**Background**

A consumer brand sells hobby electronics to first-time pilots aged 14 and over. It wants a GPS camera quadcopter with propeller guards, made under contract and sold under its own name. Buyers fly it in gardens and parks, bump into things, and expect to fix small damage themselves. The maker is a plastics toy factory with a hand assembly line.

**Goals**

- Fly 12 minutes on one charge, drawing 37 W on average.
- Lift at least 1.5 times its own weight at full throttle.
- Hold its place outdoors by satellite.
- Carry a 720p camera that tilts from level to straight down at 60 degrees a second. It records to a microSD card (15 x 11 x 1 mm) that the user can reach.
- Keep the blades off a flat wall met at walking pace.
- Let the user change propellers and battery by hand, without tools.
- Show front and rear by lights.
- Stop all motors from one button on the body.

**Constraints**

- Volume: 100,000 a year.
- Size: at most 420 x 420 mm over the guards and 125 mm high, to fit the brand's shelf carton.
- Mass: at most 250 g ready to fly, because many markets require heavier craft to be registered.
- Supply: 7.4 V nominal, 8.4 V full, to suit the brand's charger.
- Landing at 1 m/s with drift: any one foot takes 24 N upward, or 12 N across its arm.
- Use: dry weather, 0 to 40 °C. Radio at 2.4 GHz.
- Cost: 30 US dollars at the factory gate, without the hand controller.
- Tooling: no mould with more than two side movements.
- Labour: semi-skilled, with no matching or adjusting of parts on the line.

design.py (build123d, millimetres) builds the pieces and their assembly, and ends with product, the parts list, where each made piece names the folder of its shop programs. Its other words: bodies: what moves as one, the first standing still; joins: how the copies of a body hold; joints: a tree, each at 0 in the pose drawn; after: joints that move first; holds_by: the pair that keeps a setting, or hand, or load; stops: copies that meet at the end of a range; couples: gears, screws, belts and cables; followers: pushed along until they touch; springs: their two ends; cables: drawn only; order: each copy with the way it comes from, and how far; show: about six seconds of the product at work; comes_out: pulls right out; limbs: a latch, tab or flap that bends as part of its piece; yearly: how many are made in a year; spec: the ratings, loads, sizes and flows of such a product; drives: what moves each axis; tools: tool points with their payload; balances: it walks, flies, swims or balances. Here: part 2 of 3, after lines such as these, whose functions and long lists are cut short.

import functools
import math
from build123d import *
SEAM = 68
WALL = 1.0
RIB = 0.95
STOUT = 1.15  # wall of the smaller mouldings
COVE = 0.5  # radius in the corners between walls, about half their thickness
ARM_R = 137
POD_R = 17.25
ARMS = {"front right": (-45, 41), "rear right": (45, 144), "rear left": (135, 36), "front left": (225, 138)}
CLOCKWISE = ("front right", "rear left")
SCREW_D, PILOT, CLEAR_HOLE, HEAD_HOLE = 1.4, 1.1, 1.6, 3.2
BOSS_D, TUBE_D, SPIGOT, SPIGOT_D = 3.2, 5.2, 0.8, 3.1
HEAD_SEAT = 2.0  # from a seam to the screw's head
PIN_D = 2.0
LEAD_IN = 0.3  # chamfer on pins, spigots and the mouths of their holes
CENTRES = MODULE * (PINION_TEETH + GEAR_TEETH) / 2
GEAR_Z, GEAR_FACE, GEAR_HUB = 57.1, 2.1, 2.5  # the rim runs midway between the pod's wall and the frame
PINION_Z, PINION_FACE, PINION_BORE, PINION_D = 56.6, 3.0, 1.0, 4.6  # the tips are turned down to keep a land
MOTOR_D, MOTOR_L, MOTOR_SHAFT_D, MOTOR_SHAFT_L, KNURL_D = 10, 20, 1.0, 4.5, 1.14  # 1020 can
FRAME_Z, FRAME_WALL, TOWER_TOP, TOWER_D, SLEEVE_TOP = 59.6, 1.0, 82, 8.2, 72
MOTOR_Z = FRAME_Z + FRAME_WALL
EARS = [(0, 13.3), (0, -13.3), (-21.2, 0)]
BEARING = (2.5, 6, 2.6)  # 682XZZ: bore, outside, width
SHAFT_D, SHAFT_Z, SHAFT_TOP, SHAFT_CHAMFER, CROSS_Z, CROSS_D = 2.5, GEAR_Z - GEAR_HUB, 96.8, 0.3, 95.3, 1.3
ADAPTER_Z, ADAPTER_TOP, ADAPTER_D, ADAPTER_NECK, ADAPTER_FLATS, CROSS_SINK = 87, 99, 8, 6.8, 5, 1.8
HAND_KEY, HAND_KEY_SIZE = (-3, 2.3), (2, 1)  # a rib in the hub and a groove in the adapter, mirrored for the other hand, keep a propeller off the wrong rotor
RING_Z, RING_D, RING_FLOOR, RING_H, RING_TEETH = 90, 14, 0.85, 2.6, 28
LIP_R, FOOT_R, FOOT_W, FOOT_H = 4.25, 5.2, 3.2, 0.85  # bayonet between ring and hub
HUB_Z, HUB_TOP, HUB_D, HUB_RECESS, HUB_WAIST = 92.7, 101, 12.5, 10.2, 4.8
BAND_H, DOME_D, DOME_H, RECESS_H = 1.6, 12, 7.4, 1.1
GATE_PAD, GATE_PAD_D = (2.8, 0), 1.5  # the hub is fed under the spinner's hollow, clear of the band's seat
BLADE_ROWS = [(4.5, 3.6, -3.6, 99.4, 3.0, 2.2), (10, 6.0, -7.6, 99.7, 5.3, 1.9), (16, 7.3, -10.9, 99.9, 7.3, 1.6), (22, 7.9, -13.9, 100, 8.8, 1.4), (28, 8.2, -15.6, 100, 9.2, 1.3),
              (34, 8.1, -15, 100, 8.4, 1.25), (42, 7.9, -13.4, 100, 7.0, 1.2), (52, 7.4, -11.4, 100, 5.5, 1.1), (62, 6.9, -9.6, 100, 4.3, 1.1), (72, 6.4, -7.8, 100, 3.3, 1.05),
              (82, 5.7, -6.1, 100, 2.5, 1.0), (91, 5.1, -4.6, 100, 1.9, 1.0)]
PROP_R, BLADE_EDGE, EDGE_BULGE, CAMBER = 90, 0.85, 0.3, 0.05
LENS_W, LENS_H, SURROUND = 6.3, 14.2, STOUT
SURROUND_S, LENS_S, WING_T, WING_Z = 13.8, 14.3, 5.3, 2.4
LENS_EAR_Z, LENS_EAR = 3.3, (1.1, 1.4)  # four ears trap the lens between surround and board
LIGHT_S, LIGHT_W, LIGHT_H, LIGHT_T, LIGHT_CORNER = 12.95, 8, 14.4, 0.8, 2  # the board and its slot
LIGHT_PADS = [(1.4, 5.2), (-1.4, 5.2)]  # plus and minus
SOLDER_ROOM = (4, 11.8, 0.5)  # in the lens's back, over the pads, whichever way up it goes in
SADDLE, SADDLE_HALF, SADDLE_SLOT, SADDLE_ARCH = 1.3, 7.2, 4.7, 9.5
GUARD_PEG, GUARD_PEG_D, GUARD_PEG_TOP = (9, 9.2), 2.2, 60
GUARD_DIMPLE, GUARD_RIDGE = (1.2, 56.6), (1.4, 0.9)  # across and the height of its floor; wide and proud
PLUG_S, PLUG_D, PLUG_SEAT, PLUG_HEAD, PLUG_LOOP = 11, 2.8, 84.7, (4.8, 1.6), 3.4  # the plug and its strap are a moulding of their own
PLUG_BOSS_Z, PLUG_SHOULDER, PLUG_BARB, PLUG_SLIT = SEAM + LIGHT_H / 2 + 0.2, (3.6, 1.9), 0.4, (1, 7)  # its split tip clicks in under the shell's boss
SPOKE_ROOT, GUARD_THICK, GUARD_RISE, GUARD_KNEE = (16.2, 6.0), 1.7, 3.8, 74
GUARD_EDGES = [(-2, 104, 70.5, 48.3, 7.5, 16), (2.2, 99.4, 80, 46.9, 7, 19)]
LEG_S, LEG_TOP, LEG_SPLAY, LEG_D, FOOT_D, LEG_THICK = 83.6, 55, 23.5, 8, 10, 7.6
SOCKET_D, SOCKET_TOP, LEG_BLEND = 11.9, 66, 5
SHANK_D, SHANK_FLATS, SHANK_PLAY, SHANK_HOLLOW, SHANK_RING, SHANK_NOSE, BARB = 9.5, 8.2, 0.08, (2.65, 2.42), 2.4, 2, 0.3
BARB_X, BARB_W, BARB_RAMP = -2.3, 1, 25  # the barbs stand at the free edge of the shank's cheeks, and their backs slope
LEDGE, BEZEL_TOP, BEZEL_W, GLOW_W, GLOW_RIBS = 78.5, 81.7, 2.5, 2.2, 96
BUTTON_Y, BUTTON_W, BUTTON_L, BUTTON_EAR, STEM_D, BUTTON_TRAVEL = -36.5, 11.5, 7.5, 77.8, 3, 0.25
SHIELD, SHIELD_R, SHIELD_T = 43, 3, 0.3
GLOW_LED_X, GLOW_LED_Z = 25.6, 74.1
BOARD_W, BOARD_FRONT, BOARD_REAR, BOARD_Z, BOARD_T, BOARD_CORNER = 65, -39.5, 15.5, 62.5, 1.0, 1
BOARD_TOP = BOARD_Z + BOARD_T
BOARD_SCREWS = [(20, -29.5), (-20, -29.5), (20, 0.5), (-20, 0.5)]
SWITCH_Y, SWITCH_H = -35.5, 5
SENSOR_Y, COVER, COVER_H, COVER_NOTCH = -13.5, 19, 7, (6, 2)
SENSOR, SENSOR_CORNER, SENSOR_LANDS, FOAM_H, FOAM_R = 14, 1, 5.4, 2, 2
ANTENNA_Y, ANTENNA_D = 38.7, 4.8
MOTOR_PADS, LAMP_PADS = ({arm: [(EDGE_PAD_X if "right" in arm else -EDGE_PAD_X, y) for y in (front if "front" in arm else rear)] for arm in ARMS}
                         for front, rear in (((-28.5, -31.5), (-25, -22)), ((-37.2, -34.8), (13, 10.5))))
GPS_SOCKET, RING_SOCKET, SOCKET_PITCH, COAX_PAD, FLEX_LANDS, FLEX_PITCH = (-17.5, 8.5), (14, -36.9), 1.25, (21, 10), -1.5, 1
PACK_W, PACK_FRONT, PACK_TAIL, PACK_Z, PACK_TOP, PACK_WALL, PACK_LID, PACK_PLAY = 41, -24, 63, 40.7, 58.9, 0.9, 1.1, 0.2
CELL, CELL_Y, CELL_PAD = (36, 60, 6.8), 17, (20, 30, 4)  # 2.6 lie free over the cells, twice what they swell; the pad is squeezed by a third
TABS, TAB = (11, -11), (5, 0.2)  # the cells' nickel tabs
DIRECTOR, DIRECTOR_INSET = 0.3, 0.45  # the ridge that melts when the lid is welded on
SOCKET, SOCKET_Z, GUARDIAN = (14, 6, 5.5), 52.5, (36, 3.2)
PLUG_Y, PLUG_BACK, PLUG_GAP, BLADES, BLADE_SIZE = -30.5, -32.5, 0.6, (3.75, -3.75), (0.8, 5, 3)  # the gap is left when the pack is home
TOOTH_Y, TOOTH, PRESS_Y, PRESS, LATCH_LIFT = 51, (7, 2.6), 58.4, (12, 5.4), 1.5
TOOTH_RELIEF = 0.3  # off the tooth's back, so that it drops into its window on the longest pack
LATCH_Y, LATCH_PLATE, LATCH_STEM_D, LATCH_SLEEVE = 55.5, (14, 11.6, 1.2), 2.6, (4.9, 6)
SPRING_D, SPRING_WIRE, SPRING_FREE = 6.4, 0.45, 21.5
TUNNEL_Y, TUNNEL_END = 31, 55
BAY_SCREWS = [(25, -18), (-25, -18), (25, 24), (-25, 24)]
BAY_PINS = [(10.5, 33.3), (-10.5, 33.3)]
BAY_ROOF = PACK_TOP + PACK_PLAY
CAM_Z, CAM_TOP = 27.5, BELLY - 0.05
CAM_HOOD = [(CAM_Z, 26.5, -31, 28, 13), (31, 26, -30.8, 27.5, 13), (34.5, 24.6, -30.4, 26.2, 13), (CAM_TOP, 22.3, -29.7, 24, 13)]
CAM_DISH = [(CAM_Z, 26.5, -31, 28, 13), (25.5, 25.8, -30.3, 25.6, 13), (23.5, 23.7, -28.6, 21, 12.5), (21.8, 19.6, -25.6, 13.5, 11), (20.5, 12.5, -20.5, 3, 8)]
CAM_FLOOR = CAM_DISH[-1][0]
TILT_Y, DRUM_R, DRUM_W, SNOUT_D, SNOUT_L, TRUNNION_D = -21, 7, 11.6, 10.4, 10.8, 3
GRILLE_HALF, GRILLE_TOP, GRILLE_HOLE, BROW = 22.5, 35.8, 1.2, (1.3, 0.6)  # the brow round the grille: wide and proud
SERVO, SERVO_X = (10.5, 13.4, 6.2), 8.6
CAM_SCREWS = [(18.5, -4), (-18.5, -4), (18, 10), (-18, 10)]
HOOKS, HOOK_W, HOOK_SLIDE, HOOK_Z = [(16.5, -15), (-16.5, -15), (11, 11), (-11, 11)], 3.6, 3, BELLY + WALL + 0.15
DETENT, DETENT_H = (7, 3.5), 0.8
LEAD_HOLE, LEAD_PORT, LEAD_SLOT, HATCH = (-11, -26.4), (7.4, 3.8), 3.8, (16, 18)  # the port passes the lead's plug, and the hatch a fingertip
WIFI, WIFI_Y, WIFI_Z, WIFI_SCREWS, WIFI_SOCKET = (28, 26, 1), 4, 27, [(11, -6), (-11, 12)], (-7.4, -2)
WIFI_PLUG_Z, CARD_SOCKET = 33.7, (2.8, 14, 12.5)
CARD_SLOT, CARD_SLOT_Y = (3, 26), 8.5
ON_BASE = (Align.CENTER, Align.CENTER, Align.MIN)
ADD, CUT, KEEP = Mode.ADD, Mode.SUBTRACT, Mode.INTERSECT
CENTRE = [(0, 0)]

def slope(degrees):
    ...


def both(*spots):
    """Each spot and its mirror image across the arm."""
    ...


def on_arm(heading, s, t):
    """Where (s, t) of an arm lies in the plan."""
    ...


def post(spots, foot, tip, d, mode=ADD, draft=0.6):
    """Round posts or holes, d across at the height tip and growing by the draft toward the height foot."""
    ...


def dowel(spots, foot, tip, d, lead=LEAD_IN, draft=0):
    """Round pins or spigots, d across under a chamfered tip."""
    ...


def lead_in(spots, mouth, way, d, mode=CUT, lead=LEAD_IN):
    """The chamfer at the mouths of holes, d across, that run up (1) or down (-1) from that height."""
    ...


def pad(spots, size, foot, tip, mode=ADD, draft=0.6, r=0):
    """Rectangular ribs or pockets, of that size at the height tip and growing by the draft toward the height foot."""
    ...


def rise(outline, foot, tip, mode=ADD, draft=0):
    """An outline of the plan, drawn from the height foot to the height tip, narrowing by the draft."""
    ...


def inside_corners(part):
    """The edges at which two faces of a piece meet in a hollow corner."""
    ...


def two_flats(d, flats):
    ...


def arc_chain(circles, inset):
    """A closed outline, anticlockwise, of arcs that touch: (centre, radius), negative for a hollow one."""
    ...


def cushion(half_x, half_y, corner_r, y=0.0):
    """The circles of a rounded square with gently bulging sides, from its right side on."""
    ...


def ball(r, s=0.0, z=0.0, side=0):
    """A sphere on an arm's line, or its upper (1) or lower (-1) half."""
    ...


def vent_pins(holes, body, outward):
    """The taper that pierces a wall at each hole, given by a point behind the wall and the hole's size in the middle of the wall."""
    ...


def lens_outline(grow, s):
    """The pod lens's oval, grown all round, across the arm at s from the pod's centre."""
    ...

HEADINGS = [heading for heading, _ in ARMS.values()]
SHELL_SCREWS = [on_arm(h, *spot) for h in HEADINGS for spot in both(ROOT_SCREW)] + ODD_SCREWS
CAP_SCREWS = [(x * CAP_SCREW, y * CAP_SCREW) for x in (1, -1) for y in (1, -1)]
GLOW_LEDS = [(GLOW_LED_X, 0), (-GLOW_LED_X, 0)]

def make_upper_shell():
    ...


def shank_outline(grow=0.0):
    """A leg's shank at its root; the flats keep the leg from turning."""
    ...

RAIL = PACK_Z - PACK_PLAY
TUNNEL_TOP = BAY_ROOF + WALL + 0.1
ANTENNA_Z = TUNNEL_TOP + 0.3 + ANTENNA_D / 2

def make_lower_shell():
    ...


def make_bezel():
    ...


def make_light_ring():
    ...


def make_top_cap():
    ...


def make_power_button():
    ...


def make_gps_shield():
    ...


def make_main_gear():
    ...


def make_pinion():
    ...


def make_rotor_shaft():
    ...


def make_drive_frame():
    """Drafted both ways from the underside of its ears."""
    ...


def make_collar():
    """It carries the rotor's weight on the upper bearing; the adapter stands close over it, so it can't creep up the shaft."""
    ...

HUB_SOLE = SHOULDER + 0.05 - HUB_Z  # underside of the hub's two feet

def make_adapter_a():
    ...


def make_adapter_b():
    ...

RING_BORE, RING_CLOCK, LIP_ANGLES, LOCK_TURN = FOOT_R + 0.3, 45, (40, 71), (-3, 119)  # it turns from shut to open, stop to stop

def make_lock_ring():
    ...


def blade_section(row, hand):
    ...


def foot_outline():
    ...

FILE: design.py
def foot_windows():
    with BuildSketch() as outline:
        Circle(FOOT_R + 0.1)
        Rectangle(FOOT_W + 0.2, HUB_D, mode=KEEP)
        Rectangle(HUB_D, ADAPTER_FLATS + 2 * RIB, mode=CUT)
    return outline.sketch


@functools.cache
def propeller(hand):
    """Two blades on a hub; hand 1 turns anticlockwise seen from above."""
    high, sole = HUB_TOP - HUB_Z, HUB_SOLE
    with BuildPart() as blade:
        add(Solid.make_loft([blade_section(row, hand) for row in BLADE_ROWS]))
        with BuildSketch(mode=Mode.PRIVATE) as plan:
            with Locations((PROP_R / 2 - 1.4, hand * 0.3)):
                Rectangle(PROP_R, 50)
            with Locations((PROP_R - 12, hand * 0.3)):
                Circle(12)
        rise(plan.sketch, -10, 20, KEEP)
    with BuildPart() as prop:
        post(CENTRE, HUB_WAIST, high, HUB_D - 0.1)
        post(CENTRE, HUB_WAIST, 0, HUB_D - 0.1 - 2 * (2 * HUB_WAIST - high) * slope(0.6))
        add([blade.part, Rot(0, 0, 180) * blade.part])
        rise(foot_outline(), sole, sole + FOOT_H)
        pad(CENTRE, (FOOT_W, ADAPTER_FLATS + 2 * RIB), sole, 0, draft=0)
        rise(two_flats(ADAPTER_D + 0.15, ADAPTER_FLATS + 0.1), sole, ADAPTER_TOP - HUB_Z, CUT, 0.6)
        pad([(HAND_KEY[0], hand * HAND_KEY[1])], HAND_KEY_SIZE, ADAPTER_TOP - HUB_Z + 0.2, 0.2)
        post(CENTRE, high - RECESS_H, high, HUB_RECESS, CUT, 0)
        post([GATE_PAD], high - RECESS_H, high, GATE_PAD_D)
        post(CENTRE, 0, high, CLEAR_HOLE, CUT, 0)
        rise(foot_windows(), 0, high, CUT, -0.6)
    return prop.part


def make_propeller_a():
    return propeller(-1)


def make_propeller_b():
    return propeller(1)


def make_hub_band():
    with BuildPart() as band:
        post(CENTRE, 0, BAND_H, DOME_D + 0.2, draft=4)
        post(CENTRE, 0, BAND_H, HUB_RECESS, CUT, 0)
    return band.part


def make_spinner():
    r, spigot, floor = DOME_D / 2, HUB_RECESS / 2 - 0.05, -BAND_H - RECESS_H
    foot = floor + 0.2
    with BuildPart() as dome:
        with BuildSketch(Plane.XZ):
            with BuildLine():
                Bezier((r, 0), (r - 0.5, 0.5 * DOME_H), (0.55 * r, DOME_H), (0, DOME_H))
                Line((0, DOME_H), (0, DOME_H - WALL))
                Bezier((0, DOME_H - WALL), (0.4 * r, DOME_H - WALL), (spigot - WALL - 0.2, 0.55 * DOME_H), (spigot - WALL, 0))
                Polyline((spigot - WALL, 0), (spigot - WALL + 0.04, foot), (spigot - 0.2, foot), (spigot, foot + 0.2), (spigot, 0), (r, 0))
            make_face()
        revolve(axis=Axis.Z)
        # A screw from inside the hub draws dome and band down. It carries none of the drive, and the adapter under its head keeps it from backing out
        post(CENTRE, DOME_H - 0.7, floor, BOSS_D - 0.1)
        post(CENTRE, floor, floor + 7, PILOT - 0.1, CUT, 0.5)
    return dome.part


# ---------------------------------------------------------------- Pod fittings (origin: the pod's centre, but the light board and the guard's plug have their own)
def lens_ears(grow, mode):
    with BuildSketch(Plane.YZ.offset(SURROUND_S)) as ears:
        with GridLocations(LENS_W + 2 * grow, 2 * LENS_EAR_Z, 2, 2):
            Rectangle(2 * (SURROUND - 0.2 + 2 * grow), LENS_EAR[1] + 2 * grow)
    extrude(ears.sketch, LENS_EAR[0] + grow / 2, mode=mode)


def make_lens_surround():
    with BuildPart() as surround:
        extrude(lens_outline(SURROUND, SURROUND_S), 6)
        add(ball(POD_R - 0.05), mode=KEEP)
        pad([(SURROUND_S + STOUT / 2, 0)], (STOUT, 2 * WING_T), -WING_Z, WING_Z, draft=0)
        extrude(lens_outline(0, SURROUND_S), 6, mode=CUT)
        lens_ears(0.1, CUT)
    return surround.part


def make_pod_lens():
    with BuildPart() as lens:
        extrude(lens_outline(-0.06, LENS_S), 6)
        add(ball(POD_R), mode=KEEP)
        lens_ears(0, ADD)
        with BuildSketch(Plane.YZ.offset(LENS_S)):
            SlotOverall(9, LENS_W - 2.4, rotation=90)
        extrude(amount=1.2, mode=CUT)  # room for the LED
        with BuildSketch(Plane.YZ.offset(LENS_S)):
            RectangleRounded(*SOLDER_ROOM[:2], 0.8)
        extrude(amount=SOLDER_ROOM[2], mode=CUT)
    return lens.part


def make_light_board():
    with BuildPart() as board:
        with BuildSketch():
            RectangleRounded(LIGHT_W, LIGHT_H, LIGHT_CORNER)
        extrude(amount=LIGHT_T)
    return board.part


def guard_line(edge, inset=0.0):
    """Spokes and band in the plan, at their lower or upper edge, closed across the spokes' roots."""
    high, reach, radius, span, corner, _ = edge
    hub, root = Vector(reach - radius, 0), Vector(SPOKE_ROOT[0], SPOKE_ROOT[1] + GUARD_THICK / 2 - (high > 0) * 0.5)
    centre = hub + Vector(math.sqrt((radius - corner) ** 2 - (span - corner) ** 2), span - corner)
    ray = centre - root
    turn = math.atan2(ray.Y, ray.X) + math.asin(corner / ray.length)
    out, r = Vector(-math.sin(turn), math.cos(turn)), corner - inset
    a, b, c = root - Vector(0, inset / math.cos(turn)), centre + out * r, centre + (centre - hub).normalized() * r
    m, flip = centre + (b + c - centre * 2).normalized() * r, lambda p: Vector(p.X, -p.Y)
    edges = [Edge.make_line(flip(a), flip(b)), Edge.make_three_point_arc(flip(b), flip(m), flip(c)), Edge.make_three_point_arc(flip(c), (reach - inset, 0), c),
             Edge.make_three_point_arc(c, m, b), Edge.make_line(b, a), Edge.make_line(a, flip(a))]
    return Wire(edges)


GUARD_TILT = Pos(SPOKE_ROOT[0], 0, 0) * Rot(0, -GUARD_RISE, 0) * Pos(-SPOKE_ROOT[0], 0, 0)


def swept_up(face, edge):
    """A face of the guard's plan at one of its edges, in parts: level along the spokes, and turned up beyond the knee."""
    knee = Plane.YZ.offset(GUARD_KNEE)
    spokes, band = (Sketch() + face.split(knee, keep) for keep in (Keep.BOTTOM, Keep.TOP))
    return [Pos(Z=edge[0]) * part for part in (*spokes.faces(), band.face().rotate(Axis(knee.origin, (0, -1, 0)), edge[-1]))]


def guard_fence(inset):
    """The solid that spokes and band enclose, less inset."""
    lower, upper = (swept_up(Face(guard_line(edge, inset)), edge) for edge in GUARD_EDGES)
    spokes, band = (Solid.make_loft([a.outer_wire(), b.outer_wire()], ruled=True) for a, b in zip(lower, upper))
    return spokes.fuse(band)


def make_guard():
    top, peg_s, peg_top, flank = GUARD_EDGES[1], GUARD_PEG[0], GUARD_PEG_TOP - SEAM, SADDLE_HALF - 0.35
    with BuildPart() as fence:
        add(guard_fence(0))
        add(guard_fence(GUARD_THICK), mode=CUT)
        # A rib along the top of each spoke and of the band
        rib = Face(guard_line(top, GUARD_THICK / 2)) - Face(guard_line(top, GUARD_THICK + 0.7))
        extrude(swept_up(rib.face(), top), 0.85, dir=(0, 0, -1))
    with BuildPart() as pegs:
        post(both(GUARD_PEG), -12.9, peg_top, GUARD_PEG_D, draft=0)
        with BuildSketch(Plane.XZ):
            Polygon((peg_s + 0.2, peg_top), (peg_s - 1.8, peg_top), (peg_s - 1.8, peg_top - 2.4), align=None)
        extrude(amount=POD_R, both=True, mode=CUT)
    with BuildPart() as ridges:
        with BuildSketch(mode=Mode.PRIVATE) as lines:
            for hand in (1, -1):
                SlotArc(Edge.make_line((20, hand * 6.3), (peg_s + 2.4, hand * (GUARD_PEG[1] - 0.3))), GUARD_RIDGE[0])
        rise(lines.sketch, -0.5, -20, draft=0.6)
        add(ball(POD_R + SADDLE, GUARD_RIDGE[1]), mode=KEEP)
    with BuildPart() as saddle:
        with BuildSketch(mode=Mode.PRIVATE) as hood:
            Polygon(*both((PLUG_S - 2.9, 2.2)), (PLUG_S + 1, -flank), (20, -flank), (20, flank), (PLUG_S + 1, flank), align=None)
            fillet(hood.vertices().filter_by(lambda v: v.X < 19), 2.5)
        rise(hood.sketch, 20, -0.5, draft=-0.8)
        with BuildSketch(mode=Mode.PRIVATE) as legs:
            for hand in (1, -1):
                Polygon(*[(s, hand * t) for s, t in [(20, SADDLE_SLOT + 0.2), (20, 10.6), (peg_s - 1.9, 10.9), (peg_s - 1.9, 7.5), (14.4, SADDLE_SLOT + 1.1)]][::hand], align=None)
            fillet(legs.vertices().group_by(Axis.X)[0], 1.7)
        rise(legs.sketch, -20, 0, draft=-0.8)
        add(ball(POD_R + 0.05 + SADDLE), mode=KEEP)
        add([ridges.part, GUARD_TILT * fence.part])
        post([(PLUG_S, 0)], 10, PLUG_SEAT - SEAM, PLUG_SHOULDER[0] + 2.1)
        add(ball(POD_R + 0.05), mode=CUT)
        with BuildSketch(Plane.YZ):
            SlotOverall(2 * SADDLE_ARCH, 2 * SADDLE_SLOT, rotation=90)
        extrude(amount=22, mode=CUT)
        # Pushed on along the arm, the saddle's legs ride down the pod's flank on their pegs' ramps, until the pegs spring up behind its wall
        add(pegs.part)
        post(both(GUARD_PEG), -20, GUARD_DIMPLE[1] - SEAM, GUARD_DIMPLE[0], CUT)
        post([(PLUG_S, 0)], 20, 8, PLUG_SHOULDER[0] + 0.05, CUT)
    return saddle.part

def make_guard_plug():
    head, loop_s, r, neck = PLUG_HEAD[1], 6.6, PLUG_D / 2, PLUG_BOSS_Z - PLUG_SEAT - 0.05
    tip = neck - 1.8
    with BuildPart() as plug:
        with BuildSketch(Plane.XZ):
            with Locations((loop_s, head - PLUG_LOOP - 0.1)):
                Circle(PLUG_LOOP)
                Circle(PLUG_LOOP - 0.8, mode=CUT)
            with Locations((loop_s / 2, head - 0.5)):
                Rectangle(loop_s, 0.76)
        extrude(amount=1.4, both=True)
        post(CENTRE, 0, head, PLUG_HEAD[0], draft=0)
        post(CENTRE, 0.4, head, 1.6, CUT, 0)
        post(CENTRE, 0, -PLUG_SHOULDER[1], PLUG_SHOULDER[0], draft=0)
        post(CENTRE, 0, neck, PLUG_D, draft=0)
        with BuildPart():
            with BuildSketch(Plane.XZ):
                Polygon((0, neck), (0, tip), (r - 0.2, tip), (r + PLUG_BARB, neck - 0.55), (r + PLUG_BARB, neck - 0.25), (r, neck), align=None)
            revolve(axis=Axis.Z)
            pad(CENTRE, (2 * PLUG_D, 1.8), tip, neck, KEEP, 0)
        pad(CENTRE, (PLUG_SLIT[0], 2 * PLUG_D), tip, tip + PLUG_SLIT[1], CUT, 0)
    return plug.part


LEG_L = (LEG_TOP - FOOT_D / 2) / math.cos(math.radians(LEG_SPLAY))
LEG_AXIS = Rot(0, 180 - LEG_SPLAY, 0)
FOOT_S = LEG_S + LEG_L * math.sin(math.radians(LEG_SPLAY))


def leg_hollow(reach):
    """The hollow of a leg, to reach over its collar. It runs on along the leg's axis, and so opens the shank's inboard side above the ring at its root."""
    radius, start, (back, half) = lambda at: 2.38 - at * slope(0.52), -1.2 * reach, SHANK_HOLLOW
    with BuildPart() as hollow:
        with BuildSketch(mode=Mode.PRIVATE) as channel:
            with Locations((back - reach, 0)):
                SlotOverall(2 * reach, 2 * half)
        rise(channel.sketch, 0, reach, draft=-0.7)
        with BuildSketch(Plane.XZ):
            ledge = -SHANK_RING * slope(LEG_SPLAY)
            Polygon((0, 0), (ledge, SHANK_RING), (-3 * reach, SHANK_RING), (-3 * reach, 0), align=None)
        extrude(amount=SHANK_D, both=True, mode=CUT)
        add(LEG_AXIS * Pos(0, 0, start) * Solid.make_cone(radius(start), radius(LEG_L + 0.5), LEG_L + 0.5 - start))
    return hollow.part


def make_leg():
    """Origin: the middle of its collar's top."""
    high = SOCKET_TOP - LEG_TOP + 0.05
    cheek, tip = SHANK_FLATS / 2 - high * slope(0.6), high + SHANK_NOSE
    foot = (LEG_AXIS * Pos(0, 0, LEG_L)).position
    with BuildPart() as shank:
        rise(shank_outline(), 0, tip, draft=0.6)
        chamfer(shank.edges().group_by(Axis.Z)[-1], LEAD_IN)
        rise(shank_outline(0.7), 0, 0.45, draft=45)
        # The shank takes the landing's moment all round its socket; two barbs on its open side only keep it in, and let go at a firm pull
        with BuildSketch(Plane.YZ.offset(BARB_X)):
            crest = high + BARB / slope(BARB_RAMP)
            Polygon((0, high), (cheek, high), (cheek + BARB, crest), (cheek + BARB, crest + 0.2), (cheek - 0.1, tip - 0.4), (0, tip - 0.4), align=None)
            mirror(about=Plane.YZ)
        extrude(amount=BARB_W)
    with BuildPart() as leg:
        with BuildSketch(Plane.XZ):
            with BuildLine():
                side = Polyline((0, LEG_L + FOOT_D / 2), (0, -4), (LEG_D / 2 - 0.1, -4), (FOOT_D / 2, LEG_L))
                RadiusArc(side @ 1, side @ 0, -FOOT_D / 2)
            make_face()
        add(LEG_AXIS * revolve(axis=Axis.Z, mode=Mode.PRIVATE))
        pad(CENTRE, (80, LEG_THICK + 0.2), -LEG_TOP - 1, -0.5, KEEP, 0)
        post(CENTRE, -0.8, 0, SOCKET_D, draft=0)
        # The collar blends into the leg
        with BuildSketch(Plane.XY.offset(-0.8)):
            Circle(SOCKET_D / 2)
        with BuildSketch(Plane.XY.offset(-LEG_BLEND)):
            with Locations((LEG_BLEND * slope(LEG_SPLAY), 0)):
                Circle(LEG_THICK / 2 - 0.2)
        loft()
        add(shank.part)
        add(leg_hollow(tip + 1), mode=CUT)
        for hand in (1, -1):
            with BuildSketch(Plane.XZ.offset(hand * (LEG_THICK / 2 + 0.1))):
                with Locations((foot.X, foot.Z + 0.3)):
                    Circle(3.9)
                    Circle(3.2, mode=CUT)
            extrude(amount=0.6, both=True, mode=CUT)
    return leg.part


# ---------------------------------------------------------------- Boards, bay and battery
def make_main_board():
    with BuildPart() as board:
        with BuildSketch():
            with Locations((0, (BOARD_FRONT + BOARD_REAR) / 2)):
                RectangleRounded(BOARD_W, BOARD_REAR - BOARD_FRONT, BOARD_CORNER)
            with Locations(*BOARD_SCREWS):
                Circle(CLEAR_HOLE / 2, mode=CUT)
        extrude(amount=BOARD_T)
    return board.part


def make_sensor_board():
    with BuildPart() as board:
        with BuildSketch():
            RectangleRounded(SENSOR, SENSOR, SENSOR_CORNER)
        extrude(amount=LIGHT_T)
    return board.part


def make_sensor_foam():
    with BuildPart() as foam:
        with BuildSketch():
            RectangleRounded(SENSOR, SENSOR, FOAM_R)
        extrude(amount=FOAM_H)
    return foam.part


def make_sensor_cover():
    with BuildPart() as cover:
        for inset, mode in ((0, ADD), (STOUT, CUT)):
            side, corner = COVER - 0.2 - 2 * inset, 1.5 * STOUT - inset
            with BuildPart(mode=mode) as block:
                pad(CENTRE, (side, side), 0, COVER_H - inset, draft=1, r=corner + 0.1)
                fillet(block.edges().group_by(Axis.Z)[-1], corner)
        pad([(0, COVER / 2)], (COVER_NOTCH[0], 4), 0, COVER_NOTCH[1], CUT, 0)  # for the sensor's flex, and to let the barometer breathe
    return cover.part


BAY_TOP = BAY_ROOF + STOUT
PACK_MID, PACK_L = (PACK_FRONT + PACK_TAIL) / 2, PACK_TAIL - PACK_FRONT
PACK_FLOOR, PACK_RIM = PACK_Z + PACK_WALL, PACK_TOP - PACK_LID
PACK_DRAFT = 2 * (PACK_RIM - PACK_Z) * slope(0.6)  # the case is this much narrower at its rim
BAY_FRONT, BAY_REAR = PACK_FRONT + PACK_DRAFT / 2 - 0.01, TUNNEL_Y - 0.6  # the front wall stops the pack
PLUG_FACE = PACK_FRONT - PLUG_GAP


def make_battery_bay():
    inner, rear, hem = PACK_W + 2 * PACK_PLAY, BAY_REAR, BAY_ROOF - 11
    with BuildPart() as bay:
        size = (inner + 2 * STOUT + 0.25, rear - BAY_FRONT + STOUT + 0.15)
        pad([(0, rear - size[1] / 2)], size, BAY_ROOF, hem)
        pad([(0, rear - size[1] / 2)], [v + 2 * (BAY_ROOF - hem) * slope(0.6) for v in size], BAY_ROOF, BAY_TOP, draft=0)
        fillet(bay.edges().group_by(Axis.Z)[-1].filter_by(Axis.Y), STOUT - 0.05)
        with BuildSketch(mode=Mode.PRIVATE) as ears:
            for x, y in BAY_SCREWS:
                with Locations((x - math.copysign(2, x), y)):
                    SlotCenterToCenter(4, 5)
        rise(ears.sketch, BAY_ROOF, BAY_TOP)
        # A cradle backs the plug, so that the push on its blades doesn't go through its solder joints
        cradle = (SOCKET[0] + 2 * STOUT + 0.4, BAY_FRONT - PLUG_BACK + STOUT + 0.15)
        pad([(0, BAY_FRONT - cradle[1] / 2)], cradle, BAY_ROOF, SOCKET_Z)
        pad([(0, BAY_FRONT - cradle[1] / 2)], [v + 2 * (BAY_ROOF - SOCKET_Z) * slope(0.6) for v in cradle], BAY_ROOF, BAY_TOP, draft=0)
        pad([(0, BAY_FRONT + 40)], (inner, 80), hem, BAY_ROOF, CUT)
        fillet(inside_corners(bay.part).filter_by(lambda edge: edge.length > 6), COVE)
        with BuildSketch(mode=Mode.PRIVATE) as lugs:
            for x, y in BAY_PINS:
                with Locations((x, y - 3)):
                    SlotCenterToCenter(6, 4.4, rotation=90)
        rise(lugs.sketch, BAY_TOP - 0.5, TUNNEL_TOP + STOUT)
        pad([(x, rear + 5) for x, _ in BAY_PINS], (5, 10), BAY_ROOF, TUNNEL_TOP, CUT, 0)
        pad([(GPS_SOCKET[0] + 2.2, GPS_SOCKET[1])], (STOUT, 8), BAY_TOP, BOARD_Z)  # backs the board where the GPS plug is pushed in
        fillet(inside_corners(bay.part).filter_by(lambda edge: edge.length > 1).group_by(Axis.Z)[-1], COVE)
        post(BOARD_SCREWS[2:], BAY_ROOF, BOARD_Z, BOSS_D)
        post(BOARD_SCREWS[2:], BAY_ROOF - COVE, BOARD_Z, PILOT, CUT, 0)
        post(BAY_SCREWS, BAY_ROOF, BAY_TOP, CLEAR_HOLE, CUT, 0)
        post(BAY_PINS, TUNNEL_TOP, TUNNEL_TOP + STOUT, PIN_D, CUT, 0)
        notch = (SOCKET[0] + 0.3, PLUG_FACE + BLADE_SIZE[1] + 0.5 - PLUG_BACK)  # the plug drops in here
        pad([(0, PLUG_BACK + notch[1] / 2)], notch, hem - 1, BAY_TOP + 1, CUT)
        pad([(0, PLUG_BACK + notch[1] / 2)], notch, BAY_TOP, BAY_TOP - LEAD_IN, CUT, 45)
    return bay.part


SOCKET_Y = PACK_FRONT + SOCKET[1] / 2
GUARDIAN_Y = PACK_FRONT + SOCKET[1] + GUARDIAN[1] / 2  # the cells' protection board
LATCH_TOP = PACK_FLOOR + LATCH_PLATE[2]
LATCH_STEM = PACK_RIM - LATCH_LIFT


def make_battery_case():
    narrow = PACK_DRAFT
    with BuildPart() as case:
        pad([(0, PACK_MID)], (PACK_W - narrow, PACK_L - narrow), PACK_Z, PACK_RIM, r=1.5)
        fillet(case.edges().group_by(Axis.Z)[0], PACK_WALL)
        with BuildSketch(mode=Mode.PRIVATE) as tab:
            with BuildLine():
                bulge = Spline((-11, PACK_TAIL - 0.5), (0, PACK_TAIL + 4), (11, PACK_TAIL - 0.5), tangents=((1, 0.3), (1, -0.3)))
                root = Vector(0, -PACK_WALL)
                Polyline(bulge @ 1, bulge @ 1 + root, bulge @ 0 + root, bulge @ 0)
            make_face()
        rise(tab.sketch, PACK_Z, PACK_Z + 1.4)
        with BuildPart(mode=CUT):
            pad([(0, PACK_MID)], (PACK_W - 2 * narrow - 2 * PACK_WALL, PACK_L - 2 * narrow - 2 * PACK_WALL), PACK_RIM, PACK_FLOOR, r=COVE + 0.1)
            # Ribs round the cells, under the socket, behind the protection board and beside the latch
            pad([(0, CELL_Y + CELL[1] / 2 + 0.7)], (PACK_W, RIB), PACK_FLOOR, PACK_RIM - 3, CUT)
            pad([(hand * (CELL[0] / 2 + 2.6), CELL_Y + dy) for hand in (1, -1) for dy in (-15, 15)], (4.8, RIB), PACK_FLOOR, PACK_RIM - 3, CUT)
            pad([(x, SOCKET_Y - 0.5) for x in (4, -4)], (RIB, SOCKET[1] + 0.6), PACK_FLOOR, SOCKET_Z, CUT)
            pad([(hand * GUARDIAN[0] / 2, GUARDIAN_Y + 2.4) for hand in (1, -1)], (8, 1.2), PACK_FLOOR, PACK_RIM - 2, CUT)
            pad([(hand * (LATCH_PLATE[0] / 2 + RIB / 2 + COVE + 0.05), LATCH_Y) for hand in (1, -1)], (RIB, 16), PACK_FLOOR, PACK_FLOOR + 4, CUT)
        fillet(inside_corners(case.part).filter_by(GeomType.LINE), PACK_WALL / 2)
        pad([(0, PACK_FRONT)], (SOCKET[0] + 0.1, 2 * PACK_WALL + 1), PACK_RIM, SOCKET_Z, CUT)
        pad([(0, TOOTH_Y)], (TOOTH[0] + 0.3, TOOTH[1] + 0.3), PACK_Z, PACK_FLOOR, CUT, 0)
        pad([(0, PRESS_Y)], (PRESS[0] + 0.3, PRESS[1] + 0.3), PACK_Z, PACK_FLOOR, CUT, 0, 2.1)
    return case.part


def make_battery_lid():
    size = (PACK_W - PACK_DRAFT, PACK_L - PACK_DRAFT)
    with BuildPart() as director:
        line = [v - 2 * DIRECTOR_INSET for v in size]
        pad([(0, PACK_MID)], [v + 0.1 for v in line], PACK_RIM, PACK_RIM - DIRECTOR, draft=30, r=1.1)
        pad([(0, PACK_MID)], [v - 0.1 for v in line], PACK_RIM, PACK_RIM - DIRECTOR, CUT, -30, 1)
        pad([(0, PACK_FRONT)], (SOCKET[0] + 1, 4), PACK_RIM, PACK_RIM - DIRECTOR, CUT, 0)
    with BuildPart() as lid:
        pad([(0, PACK_MID)], size, PACK_RIM, PACK_TOP, draft=0, r=1.5)
        fillet(lid.edges().group_by(Axis.Z)[-1], COVE)
        add(director.part)
        # Locating tongues
        pad([(hand * (PACK_W / 2 - PACK_WALL - 0.75), PACK_MID) for hand in (1, -1)], (RIB, PACK_L - 8), PACK_RIM, PACK_RIM - 1, draft=0)
        pad([(0, PACK_TAIL - PACK_WALL - 0.75), (14, PACK_FRONT + PACK_WALL + 0.75), (-14, PACK_FRONT + PACK_WALL + 0.75)], (8, RIB), PACK_RIM, PACK_RIM - 1, draft=0)
        # The latch's stem runs in this sleeve, so that it rises square when it is pressed at one end
        post([(0, LATCH_Y)], PACK_RIM, PACK_RIM - LATCH_SLEEVE[1], LATCH_SLEEVE[0])
        post([(0, LATCH_Y)], PACK_RIM - LATCH_SLEEVE[1], PACK_RIM, LATCH_STEM_D + 0.25, CUT)
    return lid.part


def make_battery_latch():
    tip = RAIL - WALL
    with BuildPart() as latch:
        pad([(0, LATCH_Y)], LATCH_PLATE[:2], PACK_FLOOR, LATCH_TOP, draft=0, r=1)
        pad([(0, PRESS_Y)], PRESS, PACK_FLOOR, tip - 0.4, draft=0, r=2)
        with BuildSketch(Plane.YZ):
            front, back = TOOTH_Y - TOOTH[1] / 2, TOOTH_Y + TOOTH[1] / 2 - TOOTH_RELIEF
            Polygon((front, PACK_FLOOR), (front, PACK_Z), (back - 0.6, tip), (back, tip), (back, PACK_FLOOR), align=None)
        extrude(amount=TOOTH[0] / 2, both=True)
        post([(0, LATCH_Y)], LATCH_TOP, LATCH_STEM, LATCH_STEM_D)
        chamfer(latch.edges().group_by(Axis.Z)[-1], 0.3)
    return latch.part


def make_latch_spring():
    with BuildPart() as spring:
        post(CENTRE, 0, PACK_RIM - LATCH_TOP, SPRING_D, draft=0)
        post(CENTRE, 0, PACK_RIM - LATCH_TOP, SPRING_D - 2 * SPRING_WIRE, CUT, 0)
    return spring.part


# ---------------------------------------------------------------- Camera pod
SERVO_Y = TILT_Y - SERVO[2] / 2 + SERVO[1] / 2
TRUNNION_X = -DRUM_W / 2 - 1.7


def cam_outline(row, inset=0.0, lift=0.0):
    z, half, nose, tail, corner = row
    return Pos(0, 0, z + lift) * arc_chain(cushion(half, (tail - nose) / 2, corner, (tail + nose) / 2), inset)


@functools.cache
def cam_hood(inset):
    """The upper half of the pod, or what lies inset under its walls and roof."""
    top = cam_outline(CAM_HOOD[-1], inset * 0.7, -min(inset, STOUT))
    return Solid.make_loft([*(cam_outline(row, inset * (1 + 0.05 * k)).wire() for k, row in enumerate(CAM_HOOD[:-1])), top.wire()])


def cam_dish(inset):
    """The lower half of the pod, or what lies inset under its wall."""
    leans = [0, 30, 55, 75, 90]
    return Solid.make_loft([cam_outline(row, inset * math.cos(math.radians(a)), inset * math.sin(math.radians(a))).wire() for row, a in zip(CAM_DISH, leans)])


def grille_window(grow=0.0):
    """The grille's outline seen from the front, drawn through the pod's nose."""
    with BuildPart() as window:
        with BuildSketch(Plane.XZ.offset(-TILT_Y + 1)) as outline:
            with Locations((0, CAM_Z - 5)):
                Rectangle(2 * (GRILLE_HALF + grow), GRILLE_TOP + grow - CAM_Z + 5, align=(Align.CENTER, Align.MIN))
            fillet(outline.vertices().group_by(Axis.Y)[-1], 6 + grow)
        extrude(amount=15)
    return window.part


def tilt_bore(d, x0, x1, mode=CUT):
    with Locations(((x0 + x1) / 2, TILT_Y, CAM_Z)):
        Cylinder(d / 2, abs(x1 - x0), rotation=(0, 90, 0), mode=mode)


def make_camera_top():
    under = CAM_TOP - STOUT
    with BuildPart() as bosses:
        post(CAM_SCREWS, CAM_TOP, CAM_Z - 1, HEAD_HOLE + 2 * STOUT + 0.1)
    with BuildPart() as brow:
        add(cam_hood(-BROW[1]))
        add(grille_window(BROW[0]), mode=KEEP)
    with BuildPart() as top:
        add([cam_hood(0), brow.part])
        add(cam_hood(STOUT) - bosses.part, mode=CUT)
        add(grille_window(0.1), mode=CUT)
        post(CAM_SCREWS, CAM_TOP, CAM_Z + HEAD_SEAT, HEAD_HOLE, CUT)
        post(CAM_SCREWS, CAM_Z, CAM_Z + HEAD_SEAT, CLEAR_HOLE, CUT, 0)
        post(CAM_SCREWS, CAM_Z, CAM_Z + SPIGOT, BOSS_D + 0.1, CUT, 0)
        lead_in(CAM_SCREWS, CAM_Z, 1, BOSS_D + 0.1)
        pad([(TRUNNION_X, TILT_Y)], (1.4, 7), under, CAM_Z)
        tilt_bore(TRUNNION_D + 0.2, TRUNNION_X - 2, TRUNNION_X + 2)
        pad([(SERVO_X + 3.4, SERVO_Y + 1)], (STOUT, 9), under, CAM_Z + SERVO[2] / 2)
        # Four hooks slide rearward over the belly's floor, and a sprung tongue clicks in behind them
        pad(HOOKS, (HOOK_W, 1.2), CAM_TOP, HOOK_Z + STOUT, draft=0)
        pad([(x, y + 1.7) for x, y in HOOKS], (HOOK_W, 2.2), HOOK_Z, HOOK_Z + STOUT, draft=0)
        pad([(x, y + 1.8) for x, y in HOOKS], (HOOK_W + 0.4, 2.4), under, CAM_TOP, CUT, 0)
        with BuildSketch(mode=Mode.PRIVATE) as slit:
            with Locations((DETENT[0], DETENT[1] - 4)):
                Rectangle(7, 15)
            with Locations((DETENT[0], DETENT[1] - 5)):
                Rectangle(5, 15, mode=CUT)
        rise(slit.sketch, under, CAM_TOP, CUT)
        with Locations((*DETENT, CAM_TOP)):
            Cone(1.25, 0.55, DETENT_H, align=ON_BASE)
        # The lead drops through a slot, which lets the pod slide, to its socket under a hatch
        front = LEAD_HOLE[1] - 1
        pad([(LEAD_HOLE[0], (front + WIFI_SOCKET[1]) / 2)], (LEAD_SLOT, WIFI_SOCKET[1] - front), under, CAM_TOP, CUT, 0, 1)
        pad([WIFI_SOCKET], HATCH, under, CAM_TOP, CUT, 0, 4)
    return top.part


def lens_slot():
    with BuildSketch() as outline:
        with Locations((0, TILT_Y + SNOUT_D / 2 + 0.8 - 10)):
            RectangleRounded(DRUM_W + 1, 20, 4)
    return outline.sketch


def make_camera_bottom():
    floor, servo_x = CAM_FLOOR - 1, SERVO_X + SERVO[0] / 2
    with BuildPart() as ribs:
        post(CAM_SCREWS, floor, CAM_Z, BOSS_D)
        post(WIFI_SCREWS + [(-x, y) for x, y in WIFI_SCREWS], floor, WIFI_Z, BOSS_D)
        pad([(TRUNNION_X, TILT_Y)], (1.4, 7), floor, CAM_Z)
        # The servo's cradle
        pad([(servo_x + dx, SERVO_Y) for dx in (3.5, -3.5)], (RIB, SERVO[1] + 2.2), floor, CAM_Z - 1)
        pad([(servo_x, SERVO_Y + 3)], (SERVO[0] + 2.2, RIB), floor, CAM_Z - 1)
        pad([(servo_x, SERVO_Y)], (SERVO[0] + 0.1, SERVO[1] + 0.1), CAM_Z, CAM_Z - SERVO[2] / 2, CUT, 0)
    with BuildPart() as bottom:
        add(cam_dish(0))
        add(cam_dish(STOUT + 0.05) - ribs.part, mode=CUT)
        dowel(CAM_SCREWS, CAM_Z, CAM_Z + SPIGOT, SPIGOT_D)
        post(CAM_SCREWS, CAM_Z + SPIGOT, CAM_Z - 2.8, PILOT, CUT, 0)
        post(WIFI_SCREWS, WIFI_Z, WIFI_Z - 3.6, PILOT, CUT, 0)
        tilt_bore(TRUNNION_D + 0.2, TRUNNION_X - 2, TRUNNION_X + 2)
        rise(lens_slot(), floor, CAM_Z, CUT, 0.6)
        pad([(0, CARD_SLOT_Y)], CARD_SLOT, floor, WIFI_Z - 1, CUT, 0, 1.4)
    return bottom.part


def grille_holes():
    """Three staggered rows on each side of the lens."""
    rows = [(CAM_Z + 1.8, (8.3, 11.3, 14.3, 17.3, 20)), (CAM_Z + 4.1, (6.9, 9.8, 12.8, 15.8, 18.6)), (CAM_Z + 6.4, (5.3, 8.3, 11.3, 14.3, 17))]
    return vent_pins([((hand * x, 0, z), GRILLE_HOLE) for z, xs in rows for x in xs for hand in (1, -1)], cam_hood(WALL), (0, -1, 0))


def make_camera_grille():
    with BuildPart() as flange:
        add(cam_hood(STOUT + 0.05))
        add(grille_window(0.9), mode=KEEP)
    with BuildPart() as grille:
        add(cam_hood(0))
        add(grille_window(), mode=KEEP)
        add(flange.part)
        add(cam_hood(2 * STOUT + 0.15), mode=CUT)
        with BuildSketch(Plane.XZ.offset(-TILT_Y)):
            with Locations((0, CAM_Z)):
                Circle(SNOUT_D / 2 + 0.4)
        extrude(amount=15, mode=CUT)
        add(grille_holes(), mode=CUT)
    return grille.part


MODULE_BODY, MODULE_LENS = (8, 4.5), (7, 7.5)  # camera module: square body and lens barrel, across and long
MODULE_Y = 1.2 - SNOUT_L + MODULE_LENS[1]


def make_lens_carrier():
    """Origin: on the tilt axis; the lens looks along -Y."""
    half = DRUM_W / 2
    with BuildPart() as carrier:
        with BuildSketch():
            Polygon((-half - 2.6, 0), (half + 2.4, 0), (half + 2.4, 2.3), (half, 2.3), (half - 0.3, DRUM_R), (0.3 - half, DRUM_R), (-half, 2.2), (-half - 0.8, 2.2),
                    (-half - 0.8, TRUNNION_D / 2), (-half - 2.6, TRUNNION_D / 2), align=None)
        revolve(axis=Axis.X)
        with Locations(Plane.XZ):
            Cone(SNOUT_D / 2 + 0.1, SNOUT_D / 2 - 0.1, SNOUT_L, align=ON_BASE)
            Cone(MODULE_LENS[0] / 2 + 0.03, MODULE_LENS[0] / 2 + 0.14, SNOUT_L, align=ON_BASE, mode=CUT)
        with Locations(Plane.XZ.offset(SNOUT_L - 1)):
            Cone(MODULE_LENS[0] / 2, SNOUT_D / 2 - 1.1, 1, align=ON_BASE, mode=CUT)
        with BuildSketch(Plane.XZ.offset(-DRUM_R - 1)):
            Rectangle(MODULE_BODY[0] + 0.3, MODULE_BODY[0] + 0.3)
        extrude(amount=DRUM_R + 1 - MODULE_Y, taper=0.6, mode=CUT)
        with Locations((half + 1.4, 0, 0)):
            Box(3, 2.05, 2.05, mode=CUT)  # for the servo's square shaft
    return carrier.part


# ---------------------------------------------------------------- Bought parts
def make_screw(length, d=SCREW_D):
    head, high = round(1.9 * d, 1), 0.83 * d
    with BuildPart() as screw:
        with BuildSketch(Plane.XZ):
            Polygon((0, -length), (0.1 * d, -length), (d / 2, 0.8 * d - length), (d / 2, 0), (head / 2, 0), (head / 2, 0.55 * high), (0.35 * head, high), (0, high), align=None)
        revolve(axis=Axis.Z)
        for size in ((1.1 * d, 0.25 * d), (0.25 * d, 1.1 * d)):
            pad(CENTRE, size, high, 0.4 * high, CUT, 0)
    return screw.part


def tube(bore, outside, z0, z1):
    with BuildPart() as ring:
        post(CENTRE, z0, z1, outside, draft=0)
        post(CENTRE, z0, z1, bore, CUT, 0)
    return ring.part


def make_bearing_outer():
    return tube(3.7, BEARING[1], 0, BEARING[2])


def make_bearing_inner():
    return tube(BEARING[0], 3.6, 0, BEARING[2])


def make_motor():
    with BuildPart() as can:
        post(CENTRE, 0, MOTOR_L, MOTOR_D, draft=0)
        chamfer(can.edges().filter_by(GeomType.CIRCLE), 0.4)
        post(CENTRE, 0, MOTOR_L - 3, MOTOR_SHAFT_D + 0.06, CUT, 0)
    return can.part


def make_motor_shaft():
    knurl = PINION_FACE + PINION_Z - MOTOR_Z
    with BuildPart() as shaft:
        post(CENTRE, knurl, MOTOR_L - 3.05, MOTOR_SHAFT_D, draft=0)
        with BuildSketch(Plane.XY.offset(-MOTOR_SHAFT_L)):
            Circle(MOTOR_SHAFT_D / 2 + 0.005)  # knurling swells the lands between its ridges
            with PolarLocations(KNURL_D / 2 - 0.1, 8):
                RegularPolygon(0.1, 4)
        extrude(amount=MOTOR_SHAFT_L + knurl)
    return shaft.part


def make_lamp():
    with BuildPart() as lamp:
        post(CENTRE, 1, 5.2, 3, draft=0)
        fillet(lamp.edges().group_by(Axis.Z)[-1], 1.45)
        post(CENTRE, 0, 1, 3.8, draft=0)
        pad([(1.25, 0), (-1.25, 0)], (0.5, 0.5), -4, 0, draft=0)
    return lamp.part


def make_gps_module():
    with BuildPart() as gps:
        pad(CENTRE, (24, 24), 0, 1.5, draft=0, r=1)
        pad(CENTRE, (18, 18), 1.5, 5.5, draft=0, r=2)
    return gps.part


def make_antenna():
    with BuildPart() as antenna:
        with BuildSketch():
            Polygon((-17, 0), (31, 0), (31, ANTENNA_D / 2 - 1), (30, ANTENNA_D / 2), (6, ANTENNA_D / 2), (3, 1.6), (-17, 1.6), align=None)
        revolve(axis=Axis.X)
    return antenna.part


def make_switch():
    with BuildPart() as switch:
        pad(CENTRE, (6, 6), 0, 3.5, draft=0)
        post(CENTRE, 2.5 - BUTTON_TRAVEL, 3.5, 3.6, CUT, 0)
    return switch.part


def make_switch_plunger():
    with BuildPart() as plunger:
        post(CENTRE, 2.5, SWITCH_H, 3.5, draft=0)
    return plunger.part


def make_battery_plug():
    with BuildPart() as plug:
        pad([(0, PLUG_Y)], (SOCKET[0], 2 * (PLUG_Y - PLUG_BACK)), SOCKET_Z, BOARD_Z, draft=0)
        pad([(0, (PLUG_Y + PLUG_FACE) / 2)], (SOCKET[0], PLUG_FACE - PLUG_Y), SOCKET_Z, PACK_RIM, draft=0)
        pad([(x, PLUG_FACE + BLADE_SIZE[1] / 2) for x in BLADES], BLADE_SIZE[:2], SOCKET_Z + 1.2, SOCKET_Z + 1.2 + BLADE_SIZE[2], draft=0)
    return plug.part


def make_battery_socket():
    with BuildPart() as socket:
        pad([(0, SOCKET_Y)], SOCKET[:2], SOCKET_Z, PACK_RIM, draft=0)
        pad([(0, PACK_FRONT + PACK_WALL + 0.8)], (SOCKET[0] + 2, 1), SOCKET_Z, PACK_RIM - 1.2, draft=0)
        pad([(x, PACK_FRONT + 2.4) for x in BLADES], (BLADE_SIZE[0] + 0.02, 4.8), SOCKET_Z + 0.9, PACK_RIM - 0.9, CUT, 0)
    return socket.part


def make_protection_board():
    with BuildPart() as board:
        pad([(0, GUARDIAN_Y)], GUARDIAN, PACK_FLOOR, PACK_RIM - 1.2, draft=0)
        chamfer(board.edges().group_by(Axis.Z)[0], COVE)  # its parts stand back from the edge
        # The cells' tabs pass through four slots, and are soldered on the front face
        with Locations(*[(x, GUARDIAN_Y, z + CELL[2] / 2) for x in TABS for z in CELL_Z]):
            Box(TAB[0] + 0.2, GUARDIAN[1], TAB[1] + 0.04, mode=CUT)
    return board.part


def make_cell():
    with BuildPart() as cell:
        pad(CENTRE, CELL[:2], 0, CELL[2], draft=0)
        fillet(cell.edges().filter_by(Axis.Y), 2)
        fillet(cell.faces().filter_by(Axis.Y).edges(), 0.8)
        reach = CELL_Y - CELL[1] / 2 - GUARDIAN_Y + GUARDIAN[1] / 2 + 0.8
        with Locations(*[(x, -(CELL[1] + reach) / 2, CELL[2] / 2) for x in TABS]):
            Box(TAB[0], reach, TAB[1])
    return cell.part


def make_cell_pad():
    with BuildPart() as foam:
        pad(CENTRE, CELL_PAD[:2], 0, CELL_PAD[2], draft=0, r=FOAM_R)
    return foam.part


def make_servo():
    """Origin: on the output's axis, at the case's face."""
    with BuildPart() as case:
        pad([(SERVO[0] / 2, SERVO_Y - TILT_Y)], SERVO[:2], -SERVO[2] / 2, SERVO[2] / 2, draft=0, r=0.5)
        Cylinder(1.55, 6, rotation=(0, 90, 0), mode=CUT)
    return case.part


def make_servo_shaft():
    with BuildPart() as shaft:
        with Locations((1.3, 0, 0)):
            Cylinder(1.5, 3.3, rotation=(0, 90, 0))
        with Locations((-1.5, 0, 0)):
            Box(2.6, 2, 2)
    return shaft.part


def make_camera_module():
    with BuildPart() as module:
        with Locations(Plane.XZ.offset(-MODULE_Y)):
            Cylinder(MODULE_LENS[0] / 2, MODULE_LENS[1], align=ON_BASE)
            Box(MODULE_BODY[0], MODULE_BODY[0], MODULE_BODY[1], align=(Align.CENTER, Align.CENTER, Align.MAX))
        with Locations((0, MODULE_Y - MODULE_LENS[1] + 2.5, 0)):
            Sphere(3, rotation=(90, 0, 0), arc_size1=30, align=None)
    return module.part


def make_wifi_board():
    with BuildPart() as board:
        pad([(0, WIFI_Y)], WIFI[:2], 0, WIFI[2], draft=0, r=1)
        post(WIFI_SCREWS, 0, WIFI[2], CLEAR_HOLE, CUT, 0)
        pad([(7.8, WIFI_Y + 3)], (11, 16), WIFI[2], WIFI[2] + 2.2, draft=0)  # shield can
        pad([(0, WIFI_Y - 1)], CARD_SOCKET[:2], -4, CARD_SOCKET[2] - 4, draft=0)  # upright microSD socket, over the pod's slot
        pad([(0, WIFI_Y - 1)], (1.2, 11.2), -4, 7.5, CUT, 0)
        pad([WIFI_SOCKET], (6.8, 3.2), WIFI[2], WIFI_PLUG_Z - WIFI_Z, draft=0)  # 1.25 mm socket with the lead's plug in it
    return board.part


# ---------------------------------------------------------------- Where the copies stand
PODS = [Rot(0, 0, heading) * Pos(ARM_R, 0, 0) for heading in HEADINGS]
ROTORS = [pod * Rot(0, 0, angle - heading) for pod, (heading, angle) in zip(PODS, ARMS.values())]
RINGS = [rotor * Pos(Z=RING_Z) * Rot(Z=RING_CLOCK) for rotor in ROTORS]
FLIP = Rot(180, 0, 0)
LIGHT_PLACE = Pos(LIGHT_S, 0, SEAM) * Rot(0, 90, 0) * Rot(0, 0, 90)
TILT = Pos(0, TILT_Y, CAM_Z)
SHIELD_Z = LEDGE - WALL - SHIELD_T
CELL_Z = [PACK_FLOOR, PACK_FLOOR + CELL[2]]
BEARING_Z = (FRAME_Z, TOWER_TOP - BEARING[2])


if __name__ == "__main__":
    copies = lambda piece, places: [place * piece for place in places]
    at_pods = lambda piece, place: copies(piece, [pod * place for pod in PODS])
    at_rotors = lambda piece, z: copies(piece, [rotor * Pos(Z=z) for rotor in ROTORS])
    long_screw, short_screw, light_board = make_screw(5), make_screw(4), make_light_board()
    assembly = Compound(children=[
        Location() * make_lower_shell(),  # Lower shell-1
        Location() * make_upper_shell(),  # Upper shell-1

        Location() * make_bezel(),  # Bezel-1
        Location() * make_light_ring(),  # Light ring-1
        Location() * make_top_cap(),  # Top cap-1
        Location() * make_power_button(),  # Power button-1
        Pos(Z=SHIELD_Z) * make_gps_shield(),  # GPS shield-1
        Pos(Z=LEDGE) * make_gps_module(),  # GPS module-1
        *copies(make_lamp(), [Pos(*spot, GLOW_LED_Z) for spot in GLOW_LEDS]),  # Ring lamp
        *at_pods(make_drive_frame(), Pos(Z=FRAME_Z)),  # Drive frame
        *at_pods(make_motor(), Pos(-CENTRES, 0, MOTOR_Z)),  # Motor
        *at_pods(make_motor_shaft(), Pos(-CENTRES, 0, MOTOR_Z)),  # Motor shaft
        *at_pods(make_pinion(), Pos(-CENTRES, 0, PINION_Z) * Rot(0, 0, 180)),  # Pinion
        *at_pods(make_main_gear(), Pos(Z=GEAR_Z)),  # Main gear
        *copies(make_bearing_outer(), [pod * Pos(Z=z) for z in BEARING_Z for pod in PODS]),  # Bearing outer ring
        *copies(make_bearing_inner(), [pod * Pos(Z=z) for z in BEARING_Z for pod in PODS]),  # Bearing inner ring
        *at_rotors(make_rotor_shaft(), SHAFT_Z),  # Rotor shaft
        *at_rotors(make_collar(), TOWER_TOP),  # Collar
        *copies(make_adapter_a(), [rotor * Pos(Z=ADAPTER_Z) for rotor in ROTORS[0::2]]),  # Adapter A
        *copies(make_adapter_b(), [rotor * Pos(Z=ADAPTER_Z) for rotor in ROTORS[1::2]]),  # Adapter B
        *copies(make_screw(6, 1.2), [rotor * Pos(ADAPTER_D / 2 - CROSS_SINK, 0, CROSS_Z) * Rot(0, 90, 0) for rotor in ROTORS]),  # Adapter screw
        *copies(make_lock_ring(), RINGS),  # Lock ring
        *copies(make_propeller_a(), [rotor * Pos(Z=HUB_Z) for rotor in ROTORS[0::2]]),  # Propeller A
        *copies(make_propeller_b(), [rotor * Pos(Z=HUB_Z) for rotor in ROTORS[1::2]]),  # Propeller B
        *at_rotors(make_hub_band(), HUB_TOP),  # Hub band
        *at_rotors(make_spinner(), HUB_TOP + BAND_H),  # Spinner
        *copies(short_screw, [rotor * Pos(Z=ADAPTER_TOP) * FLIP for rotor in ROTORS]),  # Spinner screw
        *at_pods(make_lens_surround(), Pos(Z=SEAM)),  # Lens surround
        *at_pods(make_pod_lens(), Pos(Z=SEAM)),  # Pod lens
        *copies(light_board, [PODS[k] * LIGHT_PLACE for k in (0, 3)]),  # Front light board
        *copies(light_board, [PODS[k] * LIGHT_PLACE for k in (1, 2)]),  # Rear light board
        *at_pods(make_guard(), Pos(Z=SEAM)),  # Guard
        *at_pods(make_guard_plug(), Pos(PLUG_S, 0, PLUG_SEAT)),  # Guard plug
        *at_pods(make_leg(), Pos(LEG_S - ARM_R, 0, LEG_TOP)),  # Leg
        Pos(Z=BOARD_Z) * make_main_board(),  # Main board-1
        Pos(0, SWITCH_Y, BOARD_TOP) * make_switch(),  # Switch-1
        Pos(0, SWITCH_Y, BOARD_TOP) * make_switch_plunger(),  # Switch plunger-1
        Location() * make_battery_plug(),  # Battery plug-1
        Pos(0, SENSOR_Y, BOARD_TOP) * make_sensor_foam(),  # Sensor foam-1
        Pos(0, SENSOR_Y, BOARD_TOP + FOAM_H) * make_sensor_board(),  # Sensor board-1
        Pos(0, SENSOR_Y, BOARD_TOP) * make_sensor_cover(),  # Sensor cover-1
        Pos(0, ANTENNA_Y, ANTENNA_Z) * make_antenna(),  # Antenna-1
        Location() * make_battery_bay(),  # Battery bay-1
        Location() * make_battery_case(),  # Battery case-1
        Location() * make_battery_lid(),  # Battery lid-1
        Location() * make_battery_latch(),  # Battery latch-1
        Pos(0, LATCH_Y, LATCH_TOP) * make_latch_spring(),  # Latch spring-1
        Location() * make_battery_socket(),  # Battery socket-1
        Location() * make_protection_board(),  # Protection board-1
        *copies(make_cell(), [Pos(0, CELL_Y, z) for z in CELL_Z]),  # Cell
        Pos(0, CELL_Y, CELL_Z[1] + CELL[2]) * make_cell_pad(),  # Cell pad-1
        Location() * make_camera_top(),  # Camera top-1
        Location() * make_camera_bottom(),  # Camera bottom-1
        Location() * make_camera_grille(),  # Camera grille-1
        TILT * make_lens_carrier(),  # Lens carrier-1
        TILT * make_camera_module(),  # Camera module-1
        TILT * Pos(SERVO_X, 0, 0) * make_servo(),  # Servo-1
        TILT * Pos(SERVO_X, 0, 0) * make_servo_shaft(),  # Servo shaft-1
        Pos(Z=WIFI_Z) * make_wifi_board(),  # WiFi board-1
        *copies(long_screw, [Pos(*spot, SEAM - HEAD_SEAT) * FLIP for spot in SHELL_SCREWS]),  # Shell screw
        *copies(long_screw, [pod * Pos(*ear, SEAM) for pod in PODS for ear in EARS]),  # Drive screw
        *copies(long_screw, [Pos(*spot, SHIELD_Z) * FLIP for spot in CAP_SCREWS]),  # Cap screw
        *copies(long_screw, [Pos(*spot, BAY_TOP) for spot in BAY_SCREWS]),  # Bay screw
        *copies(short_screw, [Pos(*spot, BOARD_TOP) for spot in BOARD_SCREWS]),  # Board screw
        *copies(short_screw, [Pos(*spot, CAM_Z + HEAD_SEAT) for spot in CAM_SCREWS]),  # Camera screw
        *copies(short_screw, [Pos(*spot, WIFI_Z + WIFI[2]) for spot in WIFI_SCREWS]),  # WiFi screw
    ])


# ---------------------------------------------------------------- Leads
def lead(d, colour, points, first=None, last=None, bodies=("frame", "frame")):
    """A wire through the points; first and last are its directions at the ends, bodies what carries its start and the rest."""
    points = [Vector(*p) for p in points]
    steps = [(b - a).normalized() for a, b in zip(points, points[1:])]
    ways = [Vector(*(first or steps[0])), *((a + b).normalized() for a, b in zip(steps, steps[1:])), Vector(*(last or steps[-1]))]
    return {"d": d, "finish": f"{colour} plastic", "through": [[bodies[k > 0], [round(v, 2) for v in p], [round(v, 3) for v in w]] for k, (p, w) in enumerate(zip(points, ways))]}


def arm_leads(arm):
    """The motor's pair and the light's pair, from the pod along the arm to the main board's edge."""
    heading, front = ARMS[arm][0], "front" in arm
    side, inward = math.copysign(1, MOTOR_PADS[arm][0][0]), (*on_arm(heading, -1, 0), 0)
    along = lambda hand, path: [(*on_arm(heading, s, hand * t), z) for s, t, z in path]
    drop = lambda pad, dy, high: [(pad[0] + side * 4.5, pad[1] + dy, high), (*pad, BOARD_TOP)]
    outer = -side if not front else side  # the hand of the arm that faces the body's side
    colours, leads = ("red", "blue") if arm in CLOCKWISE else ("white", "black"), []
    for k, pad in enumerate(MOTOR_PADS[arm]):
        hand = outer * (1, -1)[k]
        beside = [] if front else [(side * (38.6 - 1.2 * k), y, 71) for y in (26, 5)]
        turn = (side * (41 - 1.2 * k), pad[1] - 6, 71.4) if front else (side * (38.6 - 1.2 * k), pad[1] + 12, 71)
        leads.append(lead(MOTOR_WIRE, colours[k], [*along(hand, MOTOR_WAY), *beside, turn, *drop(pad, -2 if front else 3.5, 69.6)], inward, DOWN))
    for k, pad in enumerate(LAMP_PADS[arm]):
        # The light boards are all alike and the main board's pads are mirrored, so on two arms plus crosses under minus
        hand, way = math.copysign(1, LIGHT_PADS[k][0]), LIGHT_WAY + [LIGHT_CROSSING[k]] * (outer > 0)
        turn = [] if front else [(side * (38 + 1.2 * k), pad[1] + y, 68.6) for y in (18, 10)]
        leads.append(lead(WIRE, ("red", "black")[k], [*along(hand, way), *turn, *drop(pad, -2.5 if front else 3, 68)], inward, DOWN))
    return leads


def lamp_leads():
    """Each lamp of the ring has its pair to the socket at the board's front edge, by a loop to the rear: the upper shell can be held 90 mm over the board to plug it in."""
    leads = []
    for k, (x, dx) in enumerate((x, dx) for x, _ in GLOW_LEDS[::-1] for dx in (-1.25, 1.25)):
        pin, foot, high, wide = RING_SOCKET[0] + (k - 1.5) * SOCKET_PITCH, GLOW_LED_Z - 4, 74.2, dx * x / 50
        loop = [(x + dx, 0, foot), (x + dx, 16, foot + 1.5), (0.72 * x, 24 + wide, high), (0.45 * x - dx / 2, 16, high), (0.45 * x - dx / 2, -14, high)]
        way = loop + [(0, -26.5 + dx / 2, high)] * (x < 0)
        leads.append(lead(WIRE, ("red", "black")[k % 2], [*way, (pin, RING_SOCKET[1] + 4.6, high - 0.6), (pin, RING_SOCKET[1], high - 5.2), (pin, RING_SOCKET[1], BOARD_TOP)], (0, 1, 0), DOWN))
    return leads
